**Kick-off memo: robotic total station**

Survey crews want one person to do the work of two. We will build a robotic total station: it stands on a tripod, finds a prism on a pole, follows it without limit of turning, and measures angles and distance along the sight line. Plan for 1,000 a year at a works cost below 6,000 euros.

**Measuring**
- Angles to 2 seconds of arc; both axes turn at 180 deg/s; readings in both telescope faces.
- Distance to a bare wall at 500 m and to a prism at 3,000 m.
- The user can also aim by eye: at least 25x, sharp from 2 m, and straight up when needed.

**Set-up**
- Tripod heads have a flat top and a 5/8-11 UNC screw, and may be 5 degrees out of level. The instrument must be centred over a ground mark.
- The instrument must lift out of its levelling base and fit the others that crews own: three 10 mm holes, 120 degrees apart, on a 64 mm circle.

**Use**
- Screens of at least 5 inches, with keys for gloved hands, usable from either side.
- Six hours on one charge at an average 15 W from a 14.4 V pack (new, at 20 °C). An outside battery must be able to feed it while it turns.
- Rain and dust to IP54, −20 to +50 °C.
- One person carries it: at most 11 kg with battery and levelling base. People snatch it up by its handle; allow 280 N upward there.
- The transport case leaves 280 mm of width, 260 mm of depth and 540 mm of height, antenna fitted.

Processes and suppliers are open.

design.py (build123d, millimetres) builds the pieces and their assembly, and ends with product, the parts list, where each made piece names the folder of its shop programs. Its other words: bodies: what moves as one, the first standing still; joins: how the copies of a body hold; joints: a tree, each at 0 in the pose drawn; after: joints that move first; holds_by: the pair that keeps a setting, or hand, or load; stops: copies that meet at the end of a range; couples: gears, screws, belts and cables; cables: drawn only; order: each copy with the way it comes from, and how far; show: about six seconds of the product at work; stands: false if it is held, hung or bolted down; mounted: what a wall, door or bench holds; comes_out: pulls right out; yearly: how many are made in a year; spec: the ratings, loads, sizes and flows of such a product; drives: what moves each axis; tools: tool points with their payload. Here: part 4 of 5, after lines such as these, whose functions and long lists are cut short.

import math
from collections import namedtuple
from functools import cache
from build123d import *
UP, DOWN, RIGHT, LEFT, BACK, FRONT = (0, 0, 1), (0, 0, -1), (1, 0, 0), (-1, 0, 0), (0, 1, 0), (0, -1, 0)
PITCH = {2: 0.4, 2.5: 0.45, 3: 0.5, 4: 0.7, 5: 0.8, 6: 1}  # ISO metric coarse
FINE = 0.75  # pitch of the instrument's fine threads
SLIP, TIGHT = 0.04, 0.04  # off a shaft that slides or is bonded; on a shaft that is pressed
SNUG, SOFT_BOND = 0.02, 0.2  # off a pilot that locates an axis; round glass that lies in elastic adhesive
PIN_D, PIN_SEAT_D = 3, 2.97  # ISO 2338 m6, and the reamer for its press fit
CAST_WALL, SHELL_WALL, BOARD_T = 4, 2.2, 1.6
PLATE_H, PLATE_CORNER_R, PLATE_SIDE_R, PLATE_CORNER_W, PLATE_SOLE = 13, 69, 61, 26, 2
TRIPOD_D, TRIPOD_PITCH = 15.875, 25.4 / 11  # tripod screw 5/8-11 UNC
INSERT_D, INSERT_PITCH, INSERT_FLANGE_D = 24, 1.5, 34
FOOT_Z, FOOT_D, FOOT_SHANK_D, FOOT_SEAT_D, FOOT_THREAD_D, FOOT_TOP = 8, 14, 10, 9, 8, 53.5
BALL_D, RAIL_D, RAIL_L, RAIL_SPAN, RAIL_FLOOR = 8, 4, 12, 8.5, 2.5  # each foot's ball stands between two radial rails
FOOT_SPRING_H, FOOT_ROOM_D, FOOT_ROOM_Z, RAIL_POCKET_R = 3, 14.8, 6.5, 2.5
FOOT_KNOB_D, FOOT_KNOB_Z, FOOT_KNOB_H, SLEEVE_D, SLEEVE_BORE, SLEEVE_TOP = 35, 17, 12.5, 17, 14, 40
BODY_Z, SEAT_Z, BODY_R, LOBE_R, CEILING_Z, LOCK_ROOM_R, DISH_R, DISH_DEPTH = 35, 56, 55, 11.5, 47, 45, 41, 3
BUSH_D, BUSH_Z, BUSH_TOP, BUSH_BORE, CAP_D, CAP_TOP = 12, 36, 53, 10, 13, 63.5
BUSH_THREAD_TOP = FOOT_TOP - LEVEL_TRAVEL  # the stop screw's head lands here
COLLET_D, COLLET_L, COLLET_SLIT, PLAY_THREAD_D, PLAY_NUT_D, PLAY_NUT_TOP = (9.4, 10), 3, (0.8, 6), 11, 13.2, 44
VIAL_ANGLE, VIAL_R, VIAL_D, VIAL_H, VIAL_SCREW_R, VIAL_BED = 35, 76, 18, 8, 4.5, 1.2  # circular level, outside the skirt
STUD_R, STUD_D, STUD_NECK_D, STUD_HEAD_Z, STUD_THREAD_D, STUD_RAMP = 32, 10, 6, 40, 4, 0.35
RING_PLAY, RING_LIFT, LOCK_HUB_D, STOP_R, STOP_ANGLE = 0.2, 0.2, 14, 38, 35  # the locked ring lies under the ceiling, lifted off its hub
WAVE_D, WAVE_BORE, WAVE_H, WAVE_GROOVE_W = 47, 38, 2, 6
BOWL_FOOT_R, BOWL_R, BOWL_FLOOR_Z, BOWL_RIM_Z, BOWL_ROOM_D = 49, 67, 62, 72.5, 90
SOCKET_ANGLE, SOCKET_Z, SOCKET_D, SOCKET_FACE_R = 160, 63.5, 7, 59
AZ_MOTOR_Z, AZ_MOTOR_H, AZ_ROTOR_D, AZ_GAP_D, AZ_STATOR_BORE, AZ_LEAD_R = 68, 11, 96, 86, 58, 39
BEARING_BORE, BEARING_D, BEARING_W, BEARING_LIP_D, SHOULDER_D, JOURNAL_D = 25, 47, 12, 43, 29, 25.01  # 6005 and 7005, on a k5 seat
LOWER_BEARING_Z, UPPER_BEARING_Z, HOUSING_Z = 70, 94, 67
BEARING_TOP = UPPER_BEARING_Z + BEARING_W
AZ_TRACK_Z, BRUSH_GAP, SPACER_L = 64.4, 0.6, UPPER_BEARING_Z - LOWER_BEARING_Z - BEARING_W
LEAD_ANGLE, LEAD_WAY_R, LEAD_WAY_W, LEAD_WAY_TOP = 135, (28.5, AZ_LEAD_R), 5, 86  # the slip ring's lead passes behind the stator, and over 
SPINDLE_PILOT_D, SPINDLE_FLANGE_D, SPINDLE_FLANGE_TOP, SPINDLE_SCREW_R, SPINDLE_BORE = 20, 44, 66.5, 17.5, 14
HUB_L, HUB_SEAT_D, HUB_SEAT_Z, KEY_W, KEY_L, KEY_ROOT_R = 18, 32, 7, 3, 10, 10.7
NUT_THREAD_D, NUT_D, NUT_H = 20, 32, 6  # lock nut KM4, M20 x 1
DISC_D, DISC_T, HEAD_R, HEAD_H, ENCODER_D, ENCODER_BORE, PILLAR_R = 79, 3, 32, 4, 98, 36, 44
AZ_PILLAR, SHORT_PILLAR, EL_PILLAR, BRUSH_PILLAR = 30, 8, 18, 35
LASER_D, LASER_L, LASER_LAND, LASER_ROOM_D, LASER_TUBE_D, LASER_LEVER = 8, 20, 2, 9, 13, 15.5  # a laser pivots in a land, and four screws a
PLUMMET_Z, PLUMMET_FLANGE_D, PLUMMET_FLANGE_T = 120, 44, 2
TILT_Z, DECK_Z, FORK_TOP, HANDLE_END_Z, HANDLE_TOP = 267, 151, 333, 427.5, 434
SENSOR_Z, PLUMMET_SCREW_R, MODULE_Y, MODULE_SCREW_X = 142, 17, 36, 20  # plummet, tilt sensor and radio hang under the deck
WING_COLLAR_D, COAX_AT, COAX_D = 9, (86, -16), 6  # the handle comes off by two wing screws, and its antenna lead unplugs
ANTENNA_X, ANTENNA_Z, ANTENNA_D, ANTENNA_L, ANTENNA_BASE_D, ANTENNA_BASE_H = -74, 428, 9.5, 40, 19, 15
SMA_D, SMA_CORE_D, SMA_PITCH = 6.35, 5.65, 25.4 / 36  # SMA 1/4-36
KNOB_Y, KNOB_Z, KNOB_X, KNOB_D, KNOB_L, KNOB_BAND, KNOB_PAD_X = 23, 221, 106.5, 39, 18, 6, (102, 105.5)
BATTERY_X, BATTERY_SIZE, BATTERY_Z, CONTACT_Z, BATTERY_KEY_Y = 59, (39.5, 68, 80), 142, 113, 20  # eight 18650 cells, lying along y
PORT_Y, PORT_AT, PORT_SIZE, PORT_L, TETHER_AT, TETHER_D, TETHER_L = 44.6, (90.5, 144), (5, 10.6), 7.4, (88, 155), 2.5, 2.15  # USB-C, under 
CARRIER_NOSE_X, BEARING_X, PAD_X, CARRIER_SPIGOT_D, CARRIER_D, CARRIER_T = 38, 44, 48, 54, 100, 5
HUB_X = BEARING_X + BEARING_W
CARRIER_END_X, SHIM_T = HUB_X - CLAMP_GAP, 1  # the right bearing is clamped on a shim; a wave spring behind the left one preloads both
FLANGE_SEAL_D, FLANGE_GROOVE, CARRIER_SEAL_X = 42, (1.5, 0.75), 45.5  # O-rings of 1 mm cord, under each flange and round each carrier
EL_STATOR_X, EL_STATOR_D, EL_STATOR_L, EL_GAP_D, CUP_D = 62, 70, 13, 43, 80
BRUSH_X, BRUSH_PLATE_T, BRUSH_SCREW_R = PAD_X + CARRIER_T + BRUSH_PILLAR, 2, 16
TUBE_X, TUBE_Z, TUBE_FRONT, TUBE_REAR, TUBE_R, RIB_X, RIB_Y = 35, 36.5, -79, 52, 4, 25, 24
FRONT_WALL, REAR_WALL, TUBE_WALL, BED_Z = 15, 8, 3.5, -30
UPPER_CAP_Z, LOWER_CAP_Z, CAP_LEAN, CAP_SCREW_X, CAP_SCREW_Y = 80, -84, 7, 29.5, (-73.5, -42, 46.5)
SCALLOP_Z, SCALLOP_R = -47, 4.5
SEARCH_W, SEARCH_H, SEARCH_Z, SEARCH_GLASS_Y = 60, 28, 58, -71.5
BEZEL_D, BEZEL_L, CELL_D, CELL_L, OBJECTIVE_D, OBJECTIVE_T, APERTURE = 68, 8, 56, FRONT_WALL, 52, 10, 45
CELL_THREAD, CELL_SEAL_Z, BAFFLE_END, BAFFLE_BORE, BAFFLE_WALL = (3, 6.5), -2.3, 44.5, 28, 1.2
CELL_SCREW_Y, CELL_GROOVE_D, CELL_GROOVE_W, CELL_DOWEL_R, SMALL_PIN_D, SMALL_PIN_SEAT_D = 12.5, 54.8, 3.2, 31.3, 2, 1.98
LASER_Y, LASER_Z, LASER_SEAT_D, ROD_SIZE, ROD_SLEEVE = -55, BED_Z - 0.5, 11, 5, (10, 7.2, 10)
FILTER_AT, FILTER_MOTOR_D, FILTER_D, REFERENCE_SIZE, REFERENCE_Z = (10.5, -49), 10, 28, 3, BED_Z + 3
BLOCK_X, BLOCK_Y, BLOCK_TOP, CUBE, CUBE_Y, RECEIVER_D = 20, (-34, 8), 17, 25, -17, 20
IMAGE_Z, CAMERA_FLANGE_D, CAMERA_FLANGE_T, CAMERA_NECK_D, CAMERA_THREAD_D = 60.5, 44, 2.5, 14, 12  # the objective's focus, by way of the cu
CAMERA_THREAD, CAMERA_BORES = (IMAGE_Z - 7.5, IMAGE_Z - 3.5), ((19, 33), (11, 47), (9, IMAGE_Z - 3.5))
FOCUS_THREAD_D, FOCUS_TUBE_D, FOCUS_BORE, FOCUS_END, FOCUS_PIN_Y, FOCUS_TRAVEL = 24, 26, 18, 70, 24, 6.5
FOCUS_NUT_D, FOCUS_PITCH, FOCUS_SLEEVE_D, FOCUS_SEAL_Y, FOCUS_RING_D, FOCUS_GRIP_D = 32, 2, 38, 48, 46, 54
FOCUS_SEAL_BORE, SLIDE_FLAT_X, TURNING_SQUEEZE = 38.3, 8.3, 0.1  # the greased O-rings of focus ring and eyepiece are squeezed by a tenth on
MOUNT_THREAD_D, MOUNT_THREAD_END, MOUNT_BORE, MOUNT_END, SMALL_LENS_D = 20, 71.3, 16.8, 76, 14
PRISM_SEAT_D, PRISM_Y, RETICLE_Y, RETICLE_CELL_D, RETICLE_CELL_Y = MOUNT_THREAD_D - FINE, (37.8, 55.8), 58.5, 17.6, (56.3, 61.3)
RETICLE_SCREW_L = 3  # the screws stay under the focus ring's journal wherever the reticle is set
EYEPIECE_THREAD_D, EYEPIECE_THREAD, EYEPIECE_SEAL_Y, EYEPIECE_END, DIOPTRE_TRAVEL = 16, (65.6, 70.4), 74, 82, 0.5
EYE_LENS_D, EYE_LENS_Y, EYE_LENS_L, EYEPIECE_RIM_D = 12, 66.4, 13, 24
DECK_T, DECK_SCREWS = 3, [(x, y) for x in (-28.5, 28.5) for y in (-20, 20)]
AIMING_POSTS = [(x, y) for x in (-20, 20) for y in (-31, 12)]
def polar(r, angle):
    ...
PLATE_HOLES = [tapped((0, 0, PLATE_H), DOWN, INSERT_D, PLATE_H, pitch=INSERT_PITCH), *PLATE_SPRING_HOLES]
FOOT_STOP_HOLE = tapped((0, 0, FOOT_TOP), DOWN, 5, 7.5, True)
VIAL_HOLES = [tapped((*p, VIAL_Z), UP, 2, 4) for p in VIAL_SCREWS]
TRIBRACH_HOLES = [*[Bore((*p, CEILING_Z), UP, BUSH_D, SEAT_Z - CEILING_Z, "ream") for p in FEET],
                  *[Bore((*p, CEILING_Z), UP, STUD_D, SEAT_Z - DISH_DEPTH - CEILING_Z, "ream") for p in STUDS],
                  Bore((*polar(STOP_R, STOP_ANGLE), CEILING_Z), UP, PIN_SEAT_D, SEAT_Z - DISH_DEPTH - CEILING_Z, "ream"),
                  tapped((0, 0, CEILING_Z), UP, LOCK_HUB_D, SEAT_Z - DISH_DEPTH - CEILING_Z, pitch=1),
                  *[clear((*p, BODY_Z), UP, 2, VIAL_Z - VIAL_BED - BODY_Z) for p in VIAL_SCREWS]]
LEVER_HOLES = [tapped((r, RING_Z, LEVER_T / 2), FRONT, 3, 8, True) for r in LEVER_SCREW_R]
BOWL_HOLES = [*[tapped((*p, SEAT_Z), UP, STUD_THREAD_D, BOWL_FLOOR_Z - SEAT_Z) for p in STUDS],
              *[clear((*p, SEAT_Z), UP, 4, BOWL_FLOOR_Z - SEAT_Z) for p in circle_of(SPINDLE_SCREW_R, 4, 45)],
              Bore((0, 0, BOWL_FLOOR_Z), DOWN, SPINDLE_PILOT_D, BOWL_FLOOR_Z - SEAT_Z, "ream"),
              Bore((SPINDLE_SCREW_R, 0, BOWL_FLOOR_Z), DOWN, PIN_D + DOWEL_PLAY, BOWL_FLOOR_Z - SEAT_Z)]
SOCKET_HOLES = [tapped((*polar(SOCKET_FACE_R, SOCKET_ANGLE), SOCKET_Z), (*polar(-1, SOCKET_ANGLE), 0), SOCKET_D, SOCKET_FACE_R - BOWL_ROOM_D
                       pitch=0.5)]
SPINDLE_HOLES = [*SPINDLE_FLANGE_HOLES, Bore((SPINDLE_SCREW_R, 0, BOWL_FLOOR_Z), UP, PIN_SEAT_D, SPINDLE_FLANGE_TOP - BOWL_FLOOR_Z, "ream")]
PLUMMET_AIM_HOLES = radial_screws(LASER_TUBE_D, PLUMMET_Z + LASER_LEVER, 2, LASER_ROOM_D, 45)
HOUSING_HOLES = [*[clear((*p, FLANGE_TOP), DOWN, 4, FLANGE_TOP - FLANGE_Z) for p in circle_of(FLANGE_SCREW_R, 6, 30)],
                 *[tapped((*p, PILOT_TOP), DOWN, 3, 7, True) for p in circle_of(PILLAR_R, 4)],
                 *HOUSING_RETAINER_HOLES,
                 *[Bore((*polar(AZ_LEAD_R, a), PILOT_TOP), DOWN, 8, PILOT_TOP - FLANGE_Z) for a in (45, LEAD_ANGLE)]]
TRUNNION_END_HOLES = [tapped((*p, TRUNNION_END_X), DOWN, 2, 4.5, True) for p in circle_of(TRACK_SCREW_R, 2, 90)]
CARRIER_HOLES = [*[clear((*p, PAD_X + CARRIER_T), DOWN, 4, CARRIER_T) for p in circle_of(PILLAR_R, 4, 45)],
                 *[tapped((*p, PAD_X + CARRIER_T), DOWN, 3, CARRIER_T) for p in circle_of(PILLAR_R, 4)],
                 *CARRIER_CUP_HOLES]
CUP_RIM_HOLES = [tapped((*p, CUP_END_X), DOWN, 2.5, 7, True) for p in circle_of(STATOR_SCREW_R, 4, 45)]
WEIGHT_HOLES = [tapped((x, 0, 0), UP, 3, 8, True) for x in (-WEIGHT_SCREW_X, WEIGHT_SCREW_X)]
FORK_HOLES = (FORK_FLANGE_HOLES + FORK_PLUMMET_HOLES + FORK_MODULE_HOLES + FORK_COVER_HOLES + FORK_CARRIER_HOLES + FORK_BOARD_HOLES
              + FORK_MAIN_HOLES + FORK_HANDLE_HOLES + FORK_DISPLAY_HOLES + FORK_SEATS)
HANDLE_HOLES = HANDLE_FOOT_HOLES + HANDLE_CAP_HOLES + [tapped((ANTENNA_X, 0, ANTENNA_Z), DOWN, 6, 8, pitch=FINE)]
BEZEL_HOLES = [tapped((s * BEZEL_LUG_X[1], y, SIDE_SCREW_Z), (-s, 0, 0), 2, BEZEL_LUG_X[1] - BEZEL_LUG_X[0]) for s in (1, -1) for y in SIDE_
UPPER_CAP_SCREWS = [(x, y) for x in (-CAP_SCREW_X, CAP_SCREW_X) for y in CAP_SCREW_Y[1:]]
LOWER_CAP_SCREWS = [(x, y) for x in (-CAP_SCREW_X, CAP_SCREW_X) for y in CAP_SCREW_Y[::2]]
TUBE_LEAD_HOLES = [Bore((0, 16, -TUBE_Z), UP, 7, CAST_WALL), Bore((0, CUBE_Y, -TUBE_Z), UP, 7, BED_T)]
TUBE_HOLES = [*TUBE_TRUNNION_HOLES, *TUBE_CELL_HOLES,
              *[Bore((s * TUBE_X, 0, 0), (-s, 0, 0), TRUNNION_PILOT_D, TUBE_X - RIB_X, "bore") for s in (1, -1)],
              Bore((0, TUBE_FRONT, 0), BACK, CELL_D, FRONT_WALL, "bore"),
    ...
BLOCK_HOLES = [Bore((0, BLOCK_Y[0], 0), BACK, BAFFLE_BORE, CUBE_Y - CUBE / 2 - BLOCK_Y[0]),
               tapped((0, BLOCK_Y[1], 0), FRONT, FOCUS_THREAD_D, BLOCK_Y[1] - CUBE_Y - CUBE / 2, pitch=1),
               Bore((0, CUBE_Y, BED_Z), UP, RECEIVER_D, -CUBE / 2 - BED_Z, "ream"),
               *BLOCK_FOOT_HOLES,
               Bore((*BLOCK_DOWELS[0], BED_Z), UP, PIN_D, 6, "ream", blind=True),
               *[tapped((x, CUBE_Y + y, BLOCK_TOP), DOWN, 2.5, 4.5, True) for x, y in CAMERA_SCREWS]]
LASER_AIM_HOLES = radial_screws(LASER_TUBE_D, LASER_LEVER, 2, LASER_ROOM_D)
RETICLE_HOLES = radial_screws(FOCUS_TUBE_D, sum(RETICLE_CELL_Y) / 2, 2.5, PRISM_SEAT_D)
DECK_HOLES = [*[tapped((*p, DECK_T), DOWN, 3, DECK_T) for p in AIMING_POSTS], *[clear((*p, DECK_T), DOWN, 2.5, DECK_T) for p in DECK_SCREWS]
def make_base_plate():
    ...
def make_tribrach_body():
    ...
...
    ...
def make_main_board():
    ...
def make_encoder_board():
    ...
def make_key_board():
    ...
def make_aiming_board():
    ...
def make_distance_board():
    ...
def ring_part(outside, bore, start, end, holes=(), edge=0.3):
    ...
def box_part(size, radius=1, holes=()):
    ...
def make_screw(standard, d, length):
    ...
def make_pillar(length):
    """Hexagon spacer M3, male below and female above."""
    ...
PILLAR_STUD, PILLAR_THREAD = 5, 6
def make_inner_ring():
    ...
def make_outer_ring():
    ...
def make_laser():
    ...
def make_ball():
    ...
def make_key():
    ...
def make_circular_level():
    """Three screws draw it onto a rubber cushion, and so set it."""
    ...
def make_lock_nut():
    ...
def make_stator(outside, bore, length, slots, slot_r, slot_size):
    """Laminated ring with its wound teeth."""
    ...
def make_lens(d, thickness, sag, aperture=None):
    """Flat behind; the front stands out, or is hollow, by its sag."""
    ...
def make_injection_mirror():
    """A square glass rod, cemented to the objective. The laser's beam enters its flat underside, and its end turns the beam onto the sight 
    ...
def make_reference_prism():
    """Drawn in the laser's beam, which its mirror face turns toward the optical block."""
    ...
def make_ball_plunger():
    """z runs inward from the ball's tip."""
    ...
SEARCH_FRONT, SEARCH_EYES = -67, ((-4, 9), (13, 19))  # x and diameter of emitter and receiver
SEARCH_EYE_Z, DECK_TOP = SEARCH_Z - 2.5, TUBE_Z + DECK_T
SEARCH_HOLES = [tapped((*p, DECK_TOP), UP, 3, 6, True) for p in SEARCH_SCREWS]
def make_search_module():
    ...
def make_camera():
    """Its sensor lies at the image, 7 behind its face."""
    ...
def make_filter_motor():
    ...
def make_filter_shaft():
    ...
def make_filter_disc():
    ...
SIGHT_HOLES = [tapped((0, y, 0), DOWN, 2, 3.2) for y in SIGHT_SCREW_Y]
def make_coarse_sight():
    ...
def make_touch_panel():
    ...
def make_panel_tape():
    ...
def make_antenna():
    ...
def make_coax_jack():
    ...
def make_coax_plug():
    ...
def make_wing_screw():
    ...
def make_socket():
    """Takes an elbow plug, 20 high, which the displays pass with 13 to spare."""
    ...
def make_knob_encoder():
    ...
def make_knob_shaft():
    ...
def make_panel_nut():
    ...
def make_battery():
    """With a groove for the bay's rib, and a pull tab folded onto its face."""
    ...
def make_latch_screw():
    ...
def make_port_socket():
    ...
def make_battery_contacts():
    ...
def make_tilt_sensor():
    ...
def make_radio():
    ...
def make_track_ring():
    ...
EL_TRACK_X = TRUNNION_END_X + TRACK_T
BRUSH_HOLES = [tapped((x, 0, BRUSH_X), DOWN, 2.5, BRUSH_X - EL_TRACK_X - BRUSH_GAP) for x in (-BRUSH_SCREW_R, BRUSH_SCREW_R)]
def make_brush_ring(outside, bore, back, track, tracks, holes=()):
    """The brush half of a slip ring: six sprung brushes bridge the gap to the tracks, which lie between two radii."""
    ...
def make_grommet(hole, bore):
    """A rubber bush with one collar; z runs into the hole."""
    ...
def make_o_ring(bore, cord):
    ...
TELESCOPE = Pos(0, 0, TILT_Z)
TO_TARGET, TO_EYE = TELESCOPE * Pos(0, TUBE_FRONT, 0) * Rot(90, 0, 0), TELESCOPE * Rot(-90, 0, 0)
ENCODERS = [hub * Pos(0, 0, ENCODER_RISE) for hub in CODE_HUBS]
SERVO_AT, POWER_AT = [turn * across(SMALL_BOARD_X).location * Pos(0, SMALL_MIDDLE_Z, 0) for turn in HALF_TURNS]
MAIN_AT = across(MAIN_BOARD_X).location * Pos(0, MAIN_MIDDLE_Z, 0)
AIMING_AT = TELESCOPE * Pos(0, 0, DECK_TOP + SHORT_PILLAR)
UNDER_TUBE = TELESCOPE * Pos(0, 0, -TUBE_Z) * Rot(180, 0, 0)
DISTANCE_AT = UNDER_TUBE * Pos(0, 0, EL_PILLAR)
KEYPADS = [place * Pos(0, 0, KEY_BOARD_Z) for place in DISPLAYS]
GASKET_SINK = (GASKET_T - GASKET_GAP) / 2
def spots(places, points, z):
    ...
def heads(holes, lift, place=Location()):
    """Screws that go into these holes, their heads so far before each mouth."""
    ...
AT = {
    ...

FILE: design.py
    "Eye lens": [TO_EYE * Pos(0, 0, EYE_LENS_Y + EYE_LENS_L)],
    "Distance pillar": spots([UNDER_TUBE], DISTANCE.holes, 0),
    "Distance board": [DISTANCE_AT],
    "Distance screw": spots([DISTANCE_AT], DISTANCE.holes, BOARD_T),
    "Sensor deck": [TELESCOPE * Pos(0, 0, TUBE_Z)],
    "Deck screw": spots([TELESCOPE], DECK_SCREWS, DECK_TOP),
    "Search module": [TELESCOPE],
    "Search screw": heads(SEARCH_HOLES, DECK_T, TELESCOPE),
    **{name: [TELESCOPE * Pos(x, SEARCH_FRONT - 1, SEARCH_EYE_Z) * Rot(90, 0, 0)] for name, (x, _) in zip(("Emitter lens", "Receiver lens"), SEARCH_EYES)},
    "Aiming pillar": spots([TELESCOPE], AIMING_POSTS, DECK_TOP),
    "Aiming board": [AIMING_AT],
    "Aiming screw": spots([AIMING_AT], AIMING_POSTS, BOARD_T),
    "Cap gasket": [TELESCOPE * Pos(0, 0, z - GASKET_SINK) for z in (TUBE_Z, -CAP_RIM)],
    "Upper cap": [TELESCOPE],
    "Lower cap": [TELESCOPE],
    "Search window": [TELESCOPE * Pos(0, SEARCH_GLASS_Y, SEARCH_Z) * Rot(90, 0, 0)],
    "Upper cap screw": spots([TELESCOPE], UPPER_CAP_SCREWS, CAP_RIM + 3),
    "Lower cap screw": [TELESCOPE * Pos(*p, SCALLOP_Z) * Rot(180, 0, 0) for p in LOWER_CAP_SCREWS],
    "Coarse sight": [TELESCOPE * Pos(0, 0, LOWER_CAP_Z)],
    "Sight screw": heads(SIGHT_HOLES, SHELL_WALL, TELESCOPE * Pos(0, 0, LOWER_CAP_Z)),
}

# Metal threads that are not turned in use are locked with medium-strength compound, which also seals them; adjusting screws take a dab of lacquer.
# Screws that pass through PC-ABS go in dry. The heads of the bezels' and the coarse sight's screws are bedded in soft sealant
SCREWS = {
    "Spring screw": ("ISO7380", 4, 8), "Stop screw": ("ISO7380", 5, 6), "Level screw": ("ISO7045", 2, 16), "Lever screw": ("ISO10642", 3, 10),
    "Spindle screw": ("ISO7380", 4, 10), "Plummet screw": ("ISO4026", 2, 3), "Encoder screw": ("ISO7380", 3, 6),
    "Stator screw": ("ISO7380", 2.5, 8), "Track screw": ("ISO7045", 2, 6), "Laser screw": ("ISO4026", 2, 3), "Reticle screw": ("ISO4026", 2.5, RETICLE_SCREW_L),
    "Retainer screw": ("ISO7380", 3, 8), "Housing screw": ("ISO4762", 4, 12), "Module screw": ("ISO7380", 3, 6), "Trunnion screw": ("ISO4762", 3, 10),
    "Carrier screw": ("ISO4762", 4, 10), "Cup screw": ("ISO7380", 3, 10), "Brush screw": ("ISO7380", 2.5, 6), "Brush plate screw": ("ISO7380", 3, 6),
    "Board screw": ("ISO7380", 3, 6), "Cover screw": ("ISO4762", 3, 10), "Handle end screw": ("ISO7380", 3, 8),
    "Case screw": ("ISO7380", 3, 8), "Key board screw": ("TAPPING", 2.2, 6.5), "Bezel screw": ("ISO10642", 2, 8), "Weight screw": ("ISO7380", 3, 10),
    "Block screw": ("ISO7380", 3, 12), "Camera screw": ("ISO7380", 2.5, 6), "Cell screw": ("ISO4026", 3, 5), "Distance screw": ("ISO7380", 3, 6),
    "Deck screw": ("ISO7380", 2.5, 8), "Search screw": ("ISO7380", 3, 8), "Aiming screw": ("ISO7380", 3, 6), "Upper cap screw": ("ISO4762", 2.5, 8),
    "Lower cap screw": ("ISO4762", 2.5, 16), "Sight screw": ("ISO7045", 2, 5),
}
PILLARS = {"Azimuth pillar": AZ_PILLAR, "Encoder pillar": EL_PILLAR, "Brush pillar": BRUSH_PILLAR, "Distance pillar": EL_PILLAR, "Aiming pillar": SHORT_PILLAR}


def placed(name, piece):
    return [place * piece for place in AT[name]]


def screws(name):
    return placed(name, make_screw(*SCREWS[name]))


if __name__ == "__main__":
    assembly = Compound(children=[
        *placed("Base plate", make_base_plate()),  # Base plate
        *placed("Tripod insert", make_tripod_insert()),  # Tripod insert
        *placed("Spring plate", make_spring_plate()),  # Spring plate
        *screws("Spring screw"),  # Spring screw
        *placed("Footscrew", make_footscrew()),  # Footscrew
        *placed("Foot ball", make_ball()),  # Foot ball
        *placed("Foot rail", ring_part(RAIL_D, 0, 0, RAIL_L)),  # Foot rail
        *placed("Foot spring", ring_part(FOOT_D, FOOT_SHANK_D + 0.3, 0, FOOT_SPRING_H, edge=0)),  # Foot spring
        *screws("Stop screw"),  # Stop screw
        *placed("Footscrew knob", make_footscrew_knob()),  # Footscrew knob
        *placed("Footscrew bush", make_footscrew_bush()),  # Footscrew bush
        *placed("Play nut", make_play_nut()),  # Play nut
        *placed("Footscrew cap", make_footscrew_cap()),  # Footscrew cap
        *placed("Tribrach body", make_tribrach_body()),  # Tribrach body
        *placed("Circular level", make_circular_level()),  # Circular level
        *placed("Level cushion", make_o_ring(VIAL_D - 4, 1.5)),  # Level cushion
        *screws("Level screw"),  # Level screw
        *placed("Stop pin", ring_part(PIN_D, 0, 0, 8)),  # Stop pin
        *placed("Lock ring", make_lock_ring()),  # Lock ring
        *placed("Lock lever", make_lock_lever()),  # Lock lever
        *screws("Lever screw"),  # Lever screw
        *placed("Wave spring", ring_part(WAVE_D, WAVE_BORE, 0, WAVE_H, edge=0)),  # Wave spring
        *placed("Lock hub", make_lock_hub()),  # Lock hub
        *placed("Fixed base", make_fixed_base()),  # Fixed base
        *placed("Stud", make_stud()),  # Stud
        *placed("Socket", make_socket()),  # Socket
        *placed("Azimuth rotor", ring_part(AZ_ROTOR_D - SLIP, AZ_GAP_D + 1, 0, AZ_MOTOR_H)),  # Azimuth rotor
        *placed("Azimuth brush ring", make_brush_ring(BOWL_ROOM_D - 4, 52, BOWL_FLOOR_Z, AZ_TRACK_Z, (28, 41))),  # Azimuth brush ring
        *placed("Spindle", make_spindle()),  # Spindle
        *screws("Spindle screw"),  # Spindle screw
        *placed("Spindle dowel", ring_part(PIN_D, 0, 0, 8)),  # Spindle dowel
        *placed("Plummet window", ring_part(SPINDLE_BORE - SLIP, 0, 0, 2)),  # Plummet window
        *placed("Azimuth inner ring", make_inner_ring()),  # Azimuth inner ring
        *placed("Azimuth outer ring", make_outer_ring()),  # Azimuth outer ring
        *placed("Inner spacer", make_inner_spacer()),  # Inner spacer
        *placed("Bearing inner ring", make_inner_ring()),  # Bearing inner ring
        *placed("Bearing outer ring", make_outer_ring()),  # Bearing outer ring
        *placed("Key", make_key()),  # Key
        *placed("Axis hub", make_axis_hub()),  # Axis hub
        *placed("Lock nut", make_lock_nut()),  # Lock nut
        *placed("Code disc", ring_part(DISC_D, HUB_SEAT_D + SOFT_BOND, 0, DISC_T)),  # Code disc
        *placed("Encoder board", make_encoder_board()),  # Encoder board
        *screws("Encoder screw"),  # Encoder screw
        *placed("Read head", box_part((12, 10, HEAD_H))),  # Read head
        *placed("Bearing housing", make_bearing_housing()),  # Bearing housing
        *placed("Bearing spacer", make_bearing_spacer()),  # Bearing spacer
        *placed("Bearing retainer", make_bearing_retainer()),  # Bearing retainer
        *screws("Retainer screw"),  # Retainer screw
        *placed("Azimuth pillar", make_pillar(PILLARS["Azimuth pillar"])),  # Azimuth pillar
        *placed("Azimuth stator", make_stator(AZ_GAP_D, AZ_STATOR_BORE, AZ_MOTOR_H, 24, AZ_LEAD_R - 1, (7, 2.4))),  # Azimuth stator
        *placed("Azimuth track ring", ring_part(BOWL_ROOM_D - 4, 46, AZ_TRACK_Z, HOUSING_Z)),  # Azimuth track ring
        *screws("Housing screw"),  # Housing screw
        *placed("Fork", make_fork()),  # Fork
        *placed("Tilt sensor", make_tilt_sensor()),  # Tilt sensor
        *placed("Radio", make_radio()),  # Radio
        *screws("Module screw"),  # Module screw
        *placed("Plummet holder", make_plummet_holder()),  # Plummet holder
        *placed("Laser plummet", make_laser()),  # Laser plummet
        *screws("Plummet screw"),  # Plummet screw
        *placed("Trunnion", make_trunnion()),  # Trunnion
        *screws("Trunnion screw"),  # Trunnion screw
        *placed("Bearing carrier", make_bearing_carrier()),  # Bearing carrier
        *placed("Carrier seal", make_o_ring(CARRIER_SPIGOT_D - 1.8, 1)),  # Carrier seal
        *placed("Bearing shim", ring_part(BEARING_D - 0.1, 37, 0, SHIM_T, edge=0)),  # Bearing shim
        *placed("Bearing spring", ring_part(BEARING_D - 0.2, 40, 0, SHIM_T, edge=0)),  # Bearing spring
        *screws("Carrier screw"),  # Carrier screw
        *placed("Encoder pillar", make_pillar(PILLARS["Encoder pillar"])),  # Encoder pillar
        *placed("Motor cup", make_motor_cup()),  # Motor cup
        *screws("Cup screw"),  # Cup screw
        *placed("Elevation stator", make_stator(EL_STATOR_D - SLIP, EL_GAP_D, EL_STATOR_L, 18, 26.5, (8, 2.4))),  # Elevation stator
        *placed("Stator ring", make_stator_ring()),  # Stator ring
        *screws("Stator screw"),  # Stator screw
        *placed("Elevation rotor", ring_part(EL_GAP_D - 1, HUB_SEAT_D, 0, HUB_L - HUB_SEAT_Z - 0.2)),  # Elevation rotor
        *placed("Elevation track ring", make_track_ring()),  # Elevation track ring
        *screws("Track screw"),  # Track screw
        *placed("Elevation brush ring", make_brush_ring(40, 21, BRUSH_X, EL_TRACK_X, (11.7, 18.7), BRUSH_HOLES)),  # Elevation brush ring
        *placed("Brush plate", make_brush_plate()),  # Brush plate
        *placed("Brush pillar", make_pillar(PILLARS["Brush pillar"])),  # Brush pillar
        *screws("Brush screw"),  # Brush screw
        *screws("Brush plate screw"),  # Brush plate screw
        *placed("Servo board", make_servo_board()),  # Servo board
        *placed("Power board", make_power_board()),  # Power board
        *placed("Main board", make_main_board()),  # Main board
        *placed("Computer module", box_part(MODULE_SIZE, 2)),  # Computer module
        *screws("Board screw"),  # Board screw
        *placed("Cover gasket", make_cover_gasket()),  # Cover gasket
        *placed("Right cover", make_right_cover()),  # Right cover
        *placed("Left cover", make_left_cover()),  # Left cover
        *screws("Cover screw"),  # Cover screw
        *placed("Knob encoder", make_knob_encoder()),  # Knob encoder
        *placed("Knob shaft", make_knob_shaft()),  # Knob shaft
        *placed("Panel nut", make_panel_nut()),  # Panel nut
        *placed("Jog knob", make_jog_knob()),  # Jog knob
        *placed("Battery contacts", make_battery_contacts()),  # Battery contacts
        *placed("Battery", make_battery()),  # Battery
        *placed("Latch insert", ring_part(4, 3, -4, 0, edge=0)),  # Latch insert
        *placed("Battery latch", make_battery_latch()),  # Battery latch
        *placed("Latch washer", ring_part(9, 4.3, 0, 0.5, edge=0)),  # Latch washer
        *placed("Latch screw", make_latch_screw()),  # Latch screw
        *placed("Port socket", make_port_socket()),  # Port socket
        *placed("Port flap", make_port_flap()),  # Port flap
        *placed("Door seal", make_door_seal()),  # Door seal
        *placed("Battery door", make_battery_door()),  # Battery door
        *placed("Handle", make_handle()),  # Handle
        *placed("Handle screw", make_wing_screw()),  # Handle screw
        *placed("Handle end", make_handle_end()),  # Handle end
        *screws("Handle end screw"),  # Handle end screw
        *placed("Antenna base", make_antenna_base()),  # Antenna base
        *placed("Antenna contact", ring_part(SMA_CORE_D - SLIP, 0, 0, 4)),  # Antenna contact
        *placed("Coax jack", make_coax_jack()),  # Coax jack
        *placed("Coax plug", make_coax_plug()),  # Coax plug
        *placed("Antenna", make_antenna()),  # Antenna
        *placed("Display gasket", make_display_gasket()),  # Display gasket
        *placed("Display case", make_display_case()),  # Display case
        *screws("Case screw"),  # Case screw
        *placed("Key board", make_key_board()),  # Key board
        *screws("Key board screw"),  # Key board screw
        *placed("Key mat", make_key_mat()),  # Key mat
        *placed("Touch panel", make_touch_panel()),  # Touch panel
        *placed("Panel tape", make_panel_tape()),  # Panel tape
        *placed("Panel pad", box_part((20, 10, 3.5))),  # Panel pad
        *placed("Bezel seal", make_bezel_seal()),  # Bezel seal
        *placed("Display bezel", make_display_bezel()),  # Display bezel
        *screws("Bezel screw"),  # Bezel screw
        *placed("Telescope body", make_telescope_body()),  # Telescope body
        *placed("Flange seal", make_o_ring(FLANGE_SEAL_D, 1)),  # Flange seal
        *placed("Telescope grommet", make_grommet(TUBE_LEAD_HOLES[0], 5)),  # Telescope grommet
        *placed("Receiver grommet", make_grommet(TUBE_LEAD_HOLES[1], 5)),  # Receiver grommet
        *placed("Trim weight", make_trim_weight()),  # Trim weight
        *screws("Weight screw"),  # Weight screw
        *placed("Optical block", make_optical_block()),  # Optical block
        *placed("Block dowel", ring_part(PIN_D, 0, 0, 10)),  # Block dowel
        *screws("Block screw"),  # Block screw
        *placed("Splitter cube", box_part((CUBE, CUBE, CUBE), 0.4)),  # Splitter cube
        *placed("Distance receiver", ring_part(RECEIVER_D - SLIP, 0, BED_Z + 0.5, -CUBE / 2 - 1)),  # Distance receiver
        *placed("Camera tube", make_camera_tube()),  # Camera tube
        *placed("Aiming camera", make_camera()),  # Aiming camera
        *screws("Camera screw"),  # Camera screw
        *placed("Laser sleeve", make_laser_sleeve()),  # Laser sleeve
        *placed("Laser", make_laser()),  # Laser
        *screws("Laser screw"),  # Laser screw
        *placed("Filter motor", make_filter_motor()),  # Filter motor
        *placed("Filter shaft", make_filter_shaft()),  # Filter shaft
        *placed("Filter disc", make_filter_disc()),  # Filter disc
        *placed("Reference prism", make_reference_prism()),  # Reference prism
        *placed("Lens cell", make_lens_cell()),  # Lens cell
        *placed("Cell seal", make_o_ring(CELL_D - 1.8, 1)),  # Cell seal
        *placed("Objective", make_lens(OBJECTIVE_D, OBJECTIVE_T, 3, 48)),  # Objective
        *placed("Lens retainer", make_lens_retainer()),  # Lens retainer
        *placed("Injection mirror", make_injection_mirror()),  # Injection mirror
        *placed("Prism sleeve", make_prism_sleeve()),  # Prism sleeve
        *placed("Cell dowel", ring_part(SMALL_PIN_D, 0, 0, 6, edge=0.2)),  # Cell dowel
        *screws("Cell screw"),  # Cell screw
        *placed("Focus tube", make_focus_tube()),  # Focus tube
        *placed("Focus slide", make_focus_slide()),  # Focus slide
        *placed("Focus lens", make_lens(SMALL_LENS_D - SLIP, 3, -0.8)),  # Focus lens
        *placed("Focus nut", make_focus_nut()),  # Focus nut
        *placed("Focus pin", ring_part(PIN_D, 0, 0, 8)),  # Focus pin
        *placed("Ball plunger", make_ball_plunger()),  # Ball plunger
        *placed("Erecting prism", ring_part(PRISM_SEAT_D - SLIP, 0, *PRISM_Y)),  # Erecting prism
        *placed("Reticle cell", make_reticle_cell()),  # Reticle cell
        *placed("Reticle", ring_part(SMALL_LENS_D - SLIP, 0, RETICLE_Y, RETICLE_Y + 2)),  # Reticle
        *screws("Reticle screw"),  # Reticle screw
        *placed("Focus ring", make_focus_ring()),  # Focus ring
        *placed("Focus seal", make_o_ring(seal_root(FOCUS_SEAL_BORE), 1)),  # Focus seal
        *placed("Focus grip", make_focus_grip()),  # Focus grip
        *placed("Eyepiece mount", make_eyepiece_mount()),  # Eyepiece mount
        *placed("Eyepiece", make_eyepiece()),  # Eyepiece
        *placed("Eyepiece seal", make_o_ring(seal_root(MOUNT_BORE), 1)),  # Eyepiece seal
        *placed("Eye lens", make_lens(EYE_LENS_D - SLIP, EYE_LENS_L, 1)),  # Eye lens
        *placed("Distance pillar", make_pillar(PILLARS["Distance pillar"])),  # Distance pillar
        *placed("Distance board", make_distance_board()),  # Distance board
        *screws("Distance screw"),  # Distance screw
        *placed("Sensor deck", make_sensor_deck()),  # Sensor deck
        *screws("Deck screw"),  # Deck screw
        *placed("Search module", make_search_module()),  # Search module
        *screws("Search screw"),  # Search screw
        *placed("Emitter lens", make_lens(SEARCH_EYES[0][1], 1, 1)),  # Emitter lens
        *placed("Receiver lens", make_lens(SEARCH_EYES[1][1], 1, 1.4)),  # Receiver lens
        *placed("Aiming pillar", make_pillar(PILLARS["Aiming pillar"])),  # Aiming pillar
        *placed("Aiming board", make_aiming_board()),  # Aiming board
        *screws("Aiming screw"),  # Aiming screw
        *placed("Cap gasket", make_cap_gasket()),  # Cap gasket
        *placed("Upper cap", make_upper_cap()),  # Upper cap
        *placed("Lower cap", make_lower_cap()),  # Lower cap
        *placed("Search window", box_part((SEARCH_W - 0.3, SEARCH_H - 0.3, 1), 1.5)),  # Search window
        *screws("Upper cap screw"),  # Upper cap screw
        *screws("Lower cap screw"),  # Lower cap screw
        *placed("Coarse sight", make_coarse_sight()),  # Coarse sight
        *screws("Sight screw"),  # Sight screw
    ])


# The product

LIGHT, DARK, BLACK, BLACK_PLASTIC = "#dcdedb paint", "#6b6c70 plastic", "#1c1d20 paint", "#1c1d21 plastic"
ANODISED = "#151618 aluminium"
ALU, CAST_ALU, BRASS, STAINLESS, SHELL = "aluminium 6061-T6", "aluminium A356", "brass C360", "stainless steel 303", "PC-ABS"


def all_of(*names):
    return [f"{name}-{k + 1}" for name in names for k in range(len(AT[name]))]


def some(name, *numbers):
    return [f"{name}-{k}" for k in numbers]


def threads(holes):
    return [thread(False, h.d, h.pitch, h.at, tuple(Vector(h.at) + Vector(h.way) * h.depth)) for h in holes if h.pitch]


def thread(male, d, pitch, start, end):
    return {"male": male, "d": d, "pitch": pitch, "from": start, "to": end}


def outer(d, pitch, start, end):
    return [thread(True, d, pitch, (0, 0, start), (0, 0, end))]


def inner(d, pitch, start, end):
    return [thread(False, d, pitch, (0, 0, start), (0, 0, end))]


def made(material, finish, tapping=(), **more):
    return {"material": material, "finish": finish, **({"threads": tapping} if tapping else {}), **more}


def bought(name, finish, material, grams, tapping=()):
    return {"bought": name, "finish": finish, "material": material, "grams": grams, **({"threads": tapping} if tapping else {})}


def nut_thread(bearing_end):
    return outer(NUT_THREAD_D, 1, bearing_end + HUB_L + 1.5, bearing_end + HUB_L + NUT_H + 0.5)


MADE = {
    "Base plate": made(ALU, BLACK, threads(PLATE_HOLES)),
    "Tripod insert": made(STAINLESS, "stainless steel", outer(INSERT_D, INSERT_PITCH, 0.5, PLATE_H - 2.5) + inner(TRIPOD_D, TRIPOD_PITCH, 0.5, PLATE_H + 2)),
    "Spring plate": made("stainless spring steel 301", "blackened steel"),
    "Footscrew": made(STAINLESS, "stainless steel", outer(FOOT_THREAD_D, FINE, FOOT_KNOB_Z + FOOT_KNOB_H + 1, FOOT_TOP) + threads([FOOT_STOP_HOLE])),
    "Footscrew knob": made("PA6-GF30", "#35373a plastic"),
    "Footscrew bush": made(BRASS, "brass", inner(FOOT_THREAD_D, FINE, BUSH_Z, BUSH_THREAD_TOP) + outer(PLAY_THREAD_D, FINE, COLLET_TOP + 1, PLAY_NUT_TOP)),
    "Play nut": made(STAINLESS, "stainless steel", inner(PLAY_THREAD_D, FINE, COLLET_TOP + 1, PLAY_NUT_TOP)),
    "Footscrew cap": made(ALU, ANODISED),
    "Tribrach body": made(ALU, BLACK, threads(TRIBRACH_HOLES)),
    "Lock ring": made("stainless steel 304", "stainless steel"),
    "Lock lever": made("stainless steel 304", "stainless steel", threads(LEVER_HOLES)),
    "Lock hub": made(ALU, ANODISED, outer(LOCK_HUB_D, 1, CEILING_Z + 1.5, SEAT_Z - DISH_DEPTH)),

    "Fixed base": made(CAST_ALU, LIGHT, threads(BOWL_HOLES + SOCKET_HOLES)),
    "Stud": made(STAINLESS, "stainless steel", outer(STUD_THREAD_D, PITCH[STUD_THREAD_D], SEAT_Z + 1.5, BOWL_FLOOR_Z)),
    "Spindle": made("alloy steel 42CrMo4", "steel", threads(SPINDLE_HOLES) + nut_thread(BEARING_TOP)),
    "Axis hub": made("stainless steel 420", "stainless steel"),
    "Bearing housing": made(ALU, "aluminium", threads(HOUSING_HOLES)),
    "Bearing spacer": made("alloy steel 42CrMo4", "steel"), "Inner spacer": made("alloy steel 42CrMo4", "steel"),
    "Plummet holder": made(ALU, ANODISED, threads(PLUMMET_AIM_HOLES)),
    "Bearing retainer": made("stainless steel 304", "stainless steel"),
    "Fork": made(CAST_ALU, LIGHT, threads(FORK_HOLES)),
    "Trunnion": made("stainless steel 420", "stainless steel", nut_thread(HUB_X) + threads(TRUNNION_END_HOLES)),
    "Bearing carrier": made(ALU, "aluminium", threads(CARRIER_HOLES)),
    "Motor cup": made(ALU, "aluminium", threads(CUP_RIM_HOLES)),
    "Stator ring": made("stainless steel 304", "stainless steel"),
    "Brush plate": made("aluminium 5052-H32", "aluminium"),
    "Right cover": made(SHELL, DARK), "Left cover": made(SHELL, DARK), "Battery door": made(SHELL, DARK), "Handle end": made(SHELL, DARK),
    "Jog knob": made(SHELL, "#35373a plastic"),
    "Battery latch": made("stainless spring steel 301", "stainless steel"),
    "Port flap": made("rubber EPDM", "#6b6c70 rubber"),
    "Handle": made(CAST_ALU, LIGHT, threads(HANDLE_HOLES)),
    "Antenna base": made(ALU, LIGHT, outer(6, FINE, -8, -1.5) + inner(SMA_D, SMA_PITCH, ANTENNA_BASE_H - 6, ANTENNA_BASE_H)),
    "Display case": made(SHELL, BLACK_PLASTIC), "Display bezel": made(SHELL, "#262932 plastic", threads(BEZEL_HOLES)),
    "Key mat": made("rubber EPDM", "#60646c rubber"),
    "Telescope body": made(CAST_ALU, LIGHT, threads(TUBE_HOLES), inside="black paint"),
    "Upper cap": made(SHELL, "#dcdedb plastic"), "Lower cap": made(SHELL, "#dcdedb plastic"),
    "Trim weight": made(BRASS, "brass", threads(WEIGHT_HOLES)),
    "Optical block": made(ALU, ANODISED, threads(BLOCK_HOLES)),
    "Lens cell": made(ALU, ANODISED, inner(CELL_D, FINE, *CELL_THREAD)),
    "Lens retainer": made(ALU, ANODISED, outer(CELL_D, FINE, *CELL_THREAD)),
    "Prism sleeve": made(ALU, ANODISED),
    "Laser sleeve": made(BRASS, "brass", threads(LASER_AIM_HOLES)),
    "Camera tube": made(ALU, ANODISED, outer(CAMERA_THREAD_D, 0.5, *CAMERA_THREAD)),
    "Reticle cell": made(BRASS, "brass"),
    "Focus tube": made(BRASS, "brass", outer(FOCUS_THREAD_D, 1, BLOCK_Y[1] - 8, BLOCK_Y[1] - 1.5) + inner(MOUNT_THREAD_D, FINE, FOCUS_END - 6, FOCUS_END)
                       + threads(RETICLE_HOLES)),
    "Focus slide": made(ALU, ANODISED),
    "Focus nut": made(BRASS, "brass", outer(FOCUS_NUT_D, FOCUS_PITCH, FOCUS_PIN_Y - 5, FOCUS_PIN_Y + 5)),
    "Focus ring": made(ALU, ANODISED, inner(FOCUS_NUT_D, FOCUS_PITCH, RING_START, RING_THREAD_END)),
    "Focus grip": made("rubber EPDM", "black rubber"),
    "Eyepiece mount": made(BRASS, "black paint", outer(MOUNT_THREAD_D, FINE, FOCUS_END - 4.8, FOCUS_END - 1.5) + inner(EYEPIECE_THREAD_D, FINE, FOCUS_END - 4.8,
            MOUNT_THREAD_END)),
    "Eyepiece": made(ALU, ANODISED, outer(EYEPIECE_THREAD_D, FINE, *EYEPIECE_THREAD)),
    "Sensor deck": made("aluminium 5052-H32", "aluminium", threads(DECK_HOLES)),
    **{name: made("foam", "#9a9c9e rubber") for name in ("Cover gasket", "Cap gasket", "Display gasket")},
    **{name + " board": made("FR4", "green plastic") for name in ("Power", "Servo", "Main", "Encoder", "Key", "Aiming", "Distance")},
}

AZ_MOTOR = "frameless torque motor 96 x 58 x 11, outer rotor, three-phase, 14.4 V 2 A peak, 0.3 N m/A"
EL_MOTOR = "frameless torque motor 70 x 32 x 13, inner rotor, three-phase, 14.4 V 1.5 A peak, 0.15 N m/A"
AZ_BEARING = "angular-contact ball bearing 7005 P4, 25 x 47 x 12, of a matched back-to-back pair, 75 N preload"
JOG_ENCODER, FILTER_MOTOR = "incremental rotary encoder 11 mm, sealed, 3.3 V, with push switch and knurled shaft", "micro stepper motor 10 mm, 5 V 0.1 A"
BOUGHT = {
    **{name: {"bought": f"{standard} {'' if standard == 'TAPPING' else 'M'}{d}x{length}", "finish": "stainless steel"} for name,
       (standard, d, length) in SCREWS.items()},
    **{name: bought(f"hexagon spacer M3 x {length}, male-female", "nickel", "brass", round(0.17 * length, 1),
                    outer(3, 0.5, -PILLAR_STUD, 0) + inner(3, 0.5, length - PILLAR_THREAD, length))
       for name, length in PILLARS.items()},
    **dict.fromkeys(("Stop pin", "Spindle dowel", "Focus pin"), {"bought": "ISO2338 3x8"}), "Block dowel": {"bought": "ISO2338 3x10"},
    "Wave spring": bought("wave spring 38 x 47, four waves, 3.8 free, 129 N at 2", "stainless steel", "stainless steel", 2),
    "Foot spring": bought("wave spring 10.3 x 14, crest to crest, 5 free, 80 N at 3, greased", "stainless steel", "stainless steel", 0.5),
    "Foot ball": {"bought": "BALL 8"}, "Foot rail": bought("hardened stainless dowel pin ISO 8734 4 x 12", "stainless steel", "stainless steel", 1.2),
    "Level cushion": {"bought": "ORING 14x1.5"},
    "Bearing shim": bought("shim ring DIN 988 37 x 47 x 1", "steel", "steel", 5.2),
    "Bearing spring": bought("wave spring 40 x 46.8, four waves, 2.4 free, 120 N at 1", "stainless steel", "stainless steel", 1.2),
    "Flange seal": {"bought": "ORING 42x1"}, "Carrier seal": {"bought": "ORING 52x1"}, "Cell dowel": {"bought": "ISO2338 2x6"},
    "Cell seal": {"bought": "ORING 54x1"}, "Eyepiece seal": {"bought": "ORING 15x1"},
    "Bearing inner ring": {"bought": "BEARING 6005"}, "Bearing outer ring": {"bought": "BEARING 6005"}, "Focus seal": {"bought": "ORING 36.5x1"},
    "Azimuth inner ring": bought(AZ_BEARING, "steel", "steel", 30), "Azimuth outer ring": bought(AZ_BEARING, "steel", "steel", 45),
    "Key": bought("parallel key DIN 6885 A 3 x 3 x 10", "steel", "steel", 0.7),
    "Lock nut": bought("bearing lock nut KM4, M20 x 1", "steel", "steel", 20, inner(NUT_THREAD_D, 1, 0, NUT_H)),
    "Panel nut": bought("panel nut M7 x 0.75", "nickel", "brass", 0.8, inner(7, FINE, 0, 2)),
    **dict.fromkeys(("Door seal", "Bezel seal"), bought("self-adhesive EPDM foam strip 1.7 x 1.5", "black foam", "foam", 0.2)),
    "Telescope grommet": bought("rubber cable bush 5 x 7 x 4", "black rubber", "rubber", 0.2),
    "Receiver grommet": bought("rubber cable bush 5 x 7 x 6.5", "black rubber", "rubber", 0.2),
    "Circular level": bought("circular level in a brass mount 18 x 8, 8' per 2 mm", "#c8e070 plastic", "brass", 9, threads(VIAL_HOLES)),
    "Azimuth stator": bought(AZ_MOTOR, "copper", "steel", 190),
    "Azimuth rotor": bought(AZ_MOTOR, "steel", "steel", 105),
    "Elevation stator": bought(EL_MOTOR, "copper", "steel", 180),
    "Elevation rotor": bought(EL_MOTOR, "steel", "steel", 48),
    "Azimuth brush ring": bought("flat slip ring 86 mm, brush half, 6 ways 3 A", "green plastic", "FR4", 18),
    "Azimuth track ring": bought("flat slip ring 86 mm, track half, 6 ways 3 A", "gold", "FR4", 35),
    "Elevation brush ring": bought("flat slip ring 40 mm, brush half, 6 ways 2 A", "black plastic", "PBT", 10, threads(BRUSH_HOLES)),
    "Elevation track ring": bought("flat slip ring 40 mm, track half, 6 ways 2 A", "gold", "FR4", 8),
    "Code disc": bought("absolute code disc 79 x 32.2 x 3, chromium on glass", "chrome", "glass", 31),
    "Read head": bought("reflective absolute read head, LED and line sensor, 3.3 V 25 mA", "black plastic", "PBT", 1),
    "Laser plummet": bought("laser plummet module 8 x 20, 635 nm 1 mW, 5 V", "brass", "brass", 6),
    "Plummet window": bought("plane window 14 x 2, coated", "clear", "glass", 0.8),
    "Socket": bought("push-pull socket size 00, 2 pins 5 A, M7 x 0.5, sealed", "blackened steel", "brass", 4, outer(SOCKET_D, 0.5, -10, 0)),
    "Tilt sensor": bought("two-axis liquid tilt sensor, 6' range, 5 V 20 mA", "aluminium", "aluminium", 30),
    "Radio": bought("long-range radio module 2.4 GHz, 5 V 0.5 W", "tin", "FR4", 14),
    "Antenna": bought("stub antenna 2.4 GHz, SMA thread", "black rubber", "ABS", 6, outer(SMA_D, SMA_PITCH, -5, 0)),
    "Antenna contact": bought("SMA contact insert 5.6 x 4, on its coaxial lead", "gold", "brass", 0.5),
    "Coax jack": bought("blind-mate coaxial jack 6 mm, sealed, 50 ohm", "gold", "brass", 1.2),
    "Coax plug": bought("blind-mate coaxial plug 6 mm, floating, 50 ohm", "gold", "brass", 1.4),
    "Handle screw": bought("wing screw M4 x 10, with a collar", "blackened steel", "stainless steel", 6, outer(4, PITCH[4], -10, 0)),
    "Computer module": bought("computer module with WLAN, 4G eSIM and their antennas, 3 GB, 32 GB, 3.3 V 3 W, with heat spreader", "tin", "aluminium", 28),
    "Battery": bought("lithium-ion battery pack 14.4 V 6.4 Ah with protection circuit, thermistor and pull tab", "black plastic", "ABS", 480),
    "Battery contacts": bought("spring contact block, 3 pins 5 A", "black plastic", "PBT", 3),
    "Latch insert": {"bought": "INSERT M3x4"},
    "Latch washer": bought("wave washer 4.3 x 9 x 0.15, 1.1 free, 12 N at 0.5", "stainless steel", "stainless steel", 0.06),
    "Latch screw": bought("slotted shoulder screw DIN 923 M3 x 2", "stainless steel", "stainless steel", 0.9, outer(3, PITCH[3], -3.5, 0)),
    "Port socket": bought("USB-C panel socket, sealed, on its lead", "black plastic", "PBT", 1.5),
    "Knob encoder": bought(JOG_ENCODER, "tin", "zinc", 5, outer(7, FINE, 0, 7)), "Knob shaft": bought(JOG_ENCODER, "aluminium", "aluminium", 1.5),
    "Touch panel": bought("6 inch LCD with touch glass, two-lane MIPI DSI, 5 V 1.2 W", "#7f9fb4 plastic", "glass", 135),
    "Panel tape": bought("double-sided acrylic foam tape, frame 126 x 94 x 0.8", "black plastic", "acrylic", 0.5),
    "Panel pad": bought("self-adhesive foam pad 20 x 10 x 3.5", "black foam", "foam", 0.2),
    "Objective": bought("achromat 52 mm, f 110, coated", "#27493d glass", "glass", 70),
    "Injection mirror": bought("square prism rod 5 x 5 x 16.5, polished, one end at 45 degrees", "clear", "glass", 0.9),
    "Reference prism": bought("right-angle prism 3 mm, with a grey mirror on its long face", "chrome", "glass", 0.03),
    "Ball plunger": bought("smooth ball plunger 2 x 3, 3 N", "stainless steel", "stainless steel", 0.05),
    "Splitter cube": bought("dichroic cross cube 25 mm", "clear", "glass", 39),
    "Focus lens": bought("negative achromat 14 mm, f -53", "clear", "glass", 1.2),
    "Erecting prism": bought("Schmidt-Pechan roof prism in its mount, 19.2 mm", "clear", "glass", 12),
    "Reticle": bought("etched reticle 14 mm", "clear", "glass", 0.8),
    "Eye lens": bought("eyepiece lens group 12 x 14, f 8.3", "clear", "glass", 4),
    "Laser": bought("focusable laser diode module 8 x 20, 658 nm class 3R, 3.3 V 60 mA", "brass", "brass", 6),
    "Distance receiver": bought("avalanche photodiode receiver 20 mm, with condenser, side port, filter and mixer, 5 V 20 mA", "brass", "brass", 14),
    "Aiming camera": bought("CMOS aiming camera with infrared emitter, M12 x 0.5 mount, 5 V 0.6 W", "black plastic", "aluminium", 8,
                            inner(CAMERA_THREAD_D, 0.5, IMAGE_Z - 7, IMAGE_Z - 2)),
    "Filter motor": bought(FILTER_MOTOR, "steel", "steel", 6), "Filter shaft": bought(FILTER_MOTOR, "steel", "steel", 0.5),
    "Filter disc": bought("graded neutral filter disc 28 mm with hub", "grey glass", "glass", 2),
    "Search module": bought("prism search module, fan laser and receiver, 5 V 1 W", "#10181c plastic", "aluminium", 65, threads(SEARCH_HOLES)),
    "Emitter lens": bought("cylinder lens 9 mm", "#d98a6a plastic", "glass", 0.3),
    "Receiver lens": bought("receiver lens 19 mm, coated", "#4a3f92 plastic", "glass", 1.2),
    "Search window": bought("filter glass 60 x 28 x 1", "#1d3640 glass", "glass", 4),
    "Coarse sight": bought("collimator sight 9 x 40", ANODISED, "aluminium", 7, threads(SIGHT_HOLES)),
}


def plug(place, board, name, height=BOARD_T + 4):
    return tuple((place * Pos(*board.plugs[name], height)).position)


def lead(body, d, colour, *points):
    """A cable on one body; at each point it heads from the point before to the point after."""
    p = [Vector(q) for q in points]
    ways = [((b - a).normalized() + (c - b).normalized() if a is not b is not c else c - a).normalized() for a, b, c in zip(p[:1] + p, p, p[1:] + p[-1:])]
    return {"d": d, "finish": f"{colour} plastic", "through": [[body, tuple(q), tuple(way)] for q, way in zip(p, ways)]}


def in_tube(*points):
    return [(x, y, z + TILT_Z) for x, y, z in points]


def under_main(name):
    """From a plug at the main board's foot, round its edge, to its back."""
    y = MAIN.plugs[name][0]
    return [plug(MAIN_AT, MAIN, name), (77.5, y, 98.5), (70, y, 94), (62, y, 98.5)]


def under_deck(y):
    """From right to left, between the deck and the flanges of the units that hang under it."""
    return [(x, y, SENSOR_Z + 2.5) for x in (38, 26, -26, -38)]


def under_bay(name, aside=0):
    """Up into a plug that lies flat at the power board's foot, behind the battery bay."""
    x, y, z = plug(POWER_AT, POWER, name, BOARD_T + 2.8)
    return [(x, y + aside, z - 11), (x, y + aside, z)]


def over_deck(name):
    """From a plug of the aiming board down through the deck's slot."""
    x = AIMING.plugs[name][0]
    return [plug(AIMING_AT, AIMING, name), *in_tube((x, 17, 51.5), (x, 19, 45), (x, 19, 37))]


# Rails and circuits
#   Pack 14.4 V, 6.4 Ah -> contacts -> power board: 5 A fuse, reverse diode, main switch (a MOSFET), and a converter to 5 V, 3 A.
#     The base's socket feeds the main switch too, by three ways of the azimuth slip ring for each pole, a 5 A fuse and a diode.
#     The outside battery's lead has its own 5 A fuse, at the battery.
#     Either power key closes the main switch; the computer module then holds it, and lets go to switch off.
#     The module reads the supply's voltage and the pack's thermistor, shows the charge, and shuts down in time.
#   14.4 V, 3.5 A peak -> servo board: two three-phase bridges of 2.5 A, one lead to each stator.
#     Its controller reads both encoder boards (3.3 V, four read heads each).
#   5 V -> main board: computer module (3.3 V, 0.9 A), two key boards with their touch panels (two-lane DSI),
#     tilt sensor, radio with antenna, two jog encoders, plummet (switched), USB socket.
#   5 V, 0.8 A and RS-485 -> elevation slip ring -> aiming board: camera, search module, distance board; that drives laser, receiver and filter motor.
#   There is no stop button and no brake. A power key, while pressed, pulls both bridges' enable line low through a diode.
#     If the computer module hangs for a second, a watchdog opens the main switch.
#   Each lead but the battery's three is a cable with all the cores of its plug, drawn as one
CABLES = [
    *[lead("alidade", d, colour, (-55, 6 * s, CONTACT_Z + 5), (-54.5, 3 + 5 * s, 128), (-52, 14 + 3.5 * s, 144), *under_bay("battery", 3 * s))
      for d, colour, s in ((1.8, "red", -1), (1.2, "white", 0), (1.8, "black", 1))],
    lead("alidade", 2.5, "red", plug(SERVO_AT, SERVO, "supply"), (52, -15.5, 154), (47, -15.5, 146.5), *under_deck(-15.5)[:3], (-38, -12, 144), (-48, -2, 145),
         *under_bay("servo")),
    lead("alidade", 2, "orange", *under_main("supply"), (59, -5, 112), (54, -15, 130), (47, -19, 141.5), *under_deck(-19), (-47, -16, 146), *under_bay("main")),
    lead("alidade", 2.5, "orange", plug(POWER_AT, POWER, "socket", BOARD_T + 10), (-66, 4, 202), (-68, 15, 196), (-61, 29, 190), (-54.5, 35, 179),
         (-53.5, 35, 150), (-46, 37, 120), (-33, 33, 102),
         *[(*polar(r, LEAD_ANGLE), z) for r, z in ((AZ_LEAD_R, 91), (37, 85.5), (32.5, 83), (28.7, 80.3), (27.5, 76), (27.5, HOUSING_Z))]),
    lead("alidade", 2.5, "black", plug(SERVO_AT, SERVO, "azimuth"), (53.5, 3, 145), (53.5, 15, 125), (45, 27, 110), (31, 29, 101), (27.6, 27.6, 90),
         (28.6, 25.6, AZ_MOTOR_Z + AZ_MOTOR_H)),
    lead("alidade", 2, "black", plug(SERVO_AT, SERVO, "elevation"), (52, 18, 154), (47, 23, 146.5), *under_deck(26), (-49, 28, 148), (-55, 30, 160),
         (-55, 30, 186), (-62, 26, 204), (-80, 15, 220), (-82, 10, 234), (-EL_STATOR_X - EL_STATOR_L, 7, 239)),
    lead("alidade", 1.8, "blue", plug(SERVO_AT, SERVO, "az_code"), (60, 2, 204), (65, 6, 194), (64, 9, 160), (55, 14, 138), (42, 19, 129),
         plug(ENCODERS[0], ENCODER, "servo")),
    lead("alidade", 1.8, "blue", plug(SERVO_AT, SERVO, "el_code"), (62, 14, 207), (74, 16, 213), (78, 19, 224), plug(ENCODERS[1], ENCODER, "servo")),
    lead("alidade", 1.8, "yellow", plug(MAIN_AT, MAIN, "servo"), (77, -21, 193), (68, -18, 203), plug(SERVO_AT, SERVO, "main")),
    *[lead("alidade", 3, "grey", *under_main(name), (55, s * 32, 103), (42, s * 46, 107), (20, s * 58, 111), (4, s * 68, 113), plug(place, KEYPAD, "main", -4))
      for name, s, place in (("front", -1, KEYPADS[0]), ("rear", 1, KEYPADS[1]))],
    *[lead("alidade", 0.3, "orange", plug(place, KEYPAD, "panel", BOARD_T + 0.8), tuple((place * Pos(0, 88, 2.8)).position),
           tuple((place * Pos(0, 80, 3.9)).position)) for place in KEYPADS],
    lead("alidade", 1.8, "white", plug(MAIN_AT, MAIN, "tilt", -4), (60, -17, 138), (48, -30, 136), (30, -MODULE_Y, 135), (10.5, -MODULE_Y, 135)),
    lead("alidade", 1.8, "white", plug(MAIN_AT, MAIN, "radio", -4), (58, 26, 138.5), (42, 30, 137.5), (15, 30, 137.5)),
    lead("alidade", 1.2, "red", plug(MAIN_AT, MAIN, "plummet", -4), (58, -3, 140), *under_deck(-1)[:2], (6, 0, 144.8), (1.3, 0, 143.3),
         (0, 0, PLUMMET_Z + LASER_L)),
    lead("alidade", 2, "grey", plug(MAIN_AT, MAIN, "usb", -4), (56, -28.5, 141), *under_deck(-29), (-50, -36, 144), (-62, -40, 144),
         (PORT_SIZE[0] / 2 - PORT_AT[0], -40, PORT_AT[1])),
    lead("alidade", 1.2, "black", (-15, 30, 137.5), (-36, 29, 137.5), (-50, 25, 145), (-55.5, 26.5, 160), (-55.5, 26.5, 186), (-57, 29, 208), (-65, 35, 238),
         (-66, 44, 267), (-67, 33, 296), (-77, 22, 309), (-84.5, 16.6, 318), (-COAX_AT[0], -COAX_AT[1], FORK_TOP - 7.5)),
    lead("alidade", 1.2, "black", (-COAX_AT[0], -COAX_AT[1], FORK_TOP + 7), (-85.8, 17.5, 343.5), (-85, 20.5, 349), (-84, 20, 360), (-83, 16, 385),
         (-82, 11, 399), (-76, 2, 408), (ANTENNA_X, 0, 417), (ANTENNA_X, 0, ANTENNA_Z + ANTENNA_BASE_H - 9)),
    lead("alidade", 1.5, "green", plug(MAIN_AT, MAIN, "right_knob"), (79, 21, 197), (85, 23, 215), (KNOB_PAD_X[0] - 6.5, KNOB_Y, KNOB_Z)),
    lead("alidade", 1.5, "green", plug(MAIN_AT, MAIN, "left_knob"), (76, 6, 191), (68, 4, 193), (60, -2, 180), (58, -16, 157), (49, -22.5, 146.5),
         *under_deck(-22.5), (-49, -24, 148), (-55, -26.5, 160), (-55, -26.5, 186), (-72, -12, 207), (-84, 15, 215), (6.5 - KNOB_PAD_X[0], KNOB_Y, KNOB_Z)),
    lead("alidade", 1.8, "yellow", plug(MAIN_AT, MAIN, "telescope"), (76, -8, 191), (68, -8, 193), (62, -10, 180), (60, -21, 157), (49, -25.5, 146.5),
         *under_deck(-25.5), (-49, -27.5, 148), (-55, -30, 160), (-55, -30, 186), (-66, -24, 208), (-83, -17, 232), (-85.5, -12, 251)),
    lead("pedestal", 1.5, "orange", (*polar(43, SOCKET_ANGLE), 62.9), (*polar(SOCKET_FACE_R - 10, SOCKET_ANGLE), SOCKET_Z)),
    lead("telescope", 1.5, "yellow", *over_deck("main"),
         *in_tube((-14, 17, 29), (-21, 10, 21), (-22.6, 3, 10), (-25.5, 0, 2.5), (-34, 0, 0), (-70, 0, -2), (-80, 0, -3.1))),
    lead("telescope", 1.5, "white", plug(AIMING_AT, AIMING, "camera"), *in_tube((0, 9.5, 59), (0, 3, 62), (0, CUBE_Y + 10, 62))),
    lead("telescope", 1.5, "white", plug(AIMING_AT, AIMING, "search"), *in_tube((0, -40, 54), (0, SEARCH_FRONT + 19, 54))),
    lead("telescope", 1.5, "blue", *over_deck("distance"),
         *in_tube((15, 18, 27), (22, 17, 9), (22, 16.5, -8), (12, 16, -21), (2, 16, -28), (0, 16, -36), (0, 18.5, -47), (0, 19, -55), (0, 16.5, -59.5)),
         plug(DISTANCE_AT, DISTANCE, "aiming")),
    *[lead("telescope", 1, "red", plug(DISTANCE_AT, DISTANCE, name), *in_tube((x, -63, -59), (x, -65, -54), *end))
      for name, x, end in (("laser", -10, [(-7, -62.5, -50.5), (-2.8, LASER_Y - 2.8, LASER_Z - LASER_L + 1)]),
                           ("filter", 12, [(11, -58, -49), (*FILTER_AT, BED_Z - 15)]))],
    lead("telescope", 1, "grey", plug(DISTANCE_AT, DISTANCE, "receiver"),
         *in_tube((-27.5, -14, -59.5), (-30, -14, -55), (-25, -15, -49), (-6, -17, -44), (0, CUBE_Y, -37), (0, CUBE_Y, BED_Z + 0.5))),
]


def put(copies, way=UP, travel=60, **more):
    return {"put": [copies] if isinstance(copies, str) else copies, "from": tuple(way), "travel": travel, **more}


def by_path(copies, *moves):
    return {"put": copies, "path": list(moves)}


def each(name, way=UP, travel=60):
    return put(all_of(name), way, travel)


def along(name, travel=30, numbers=None):
    """Each copy comes in along its own axis."""
    ways = {}
    for k in numbers or range(1, len(AT[name]) + 1):
        ways.setdefault(tuple(round(v, 3) + 0 for v in Plane(AT[name][k - 1]).z_dir), []).append(f"{name}-{k}")
    return [put(copies, way, travel) for way, copies in ways.items()]


def group(name, steps, way=UP, travel=60):
    return [{"group": name, "steps": steps}, put("@" + name, way, travel)]


def first(copy):
    return {"put": [copy]}


def bearing(name, k, way):
    return put([f"{name} inner ring-{k}", f"{name} outer ring-{k}"], way)


def encoder_steps(k, way):
    return [*group(f"encoder {k}", [first(f"Encoder board-{k}"), put(some("Read head", *range(4 * k - 3, 4 * k + 1)), -Vector(way), 20)], way),
            *along("Encoder screw", 30, range(4 * k - 3, 4 * k + 1))]


def carrier_steps(k, way, backing):
    return [*group(f"carrier {k}", [first(f"Bearing carrier-{k}"), put(f"Carrier seal-{k}", -Vector(way))], way), each(backing, way), bearing("Bearing", k, way),
            by_path([f"Key-{k + 1}"], (0, 0, -6), tuple(Vector(way) * 50))]
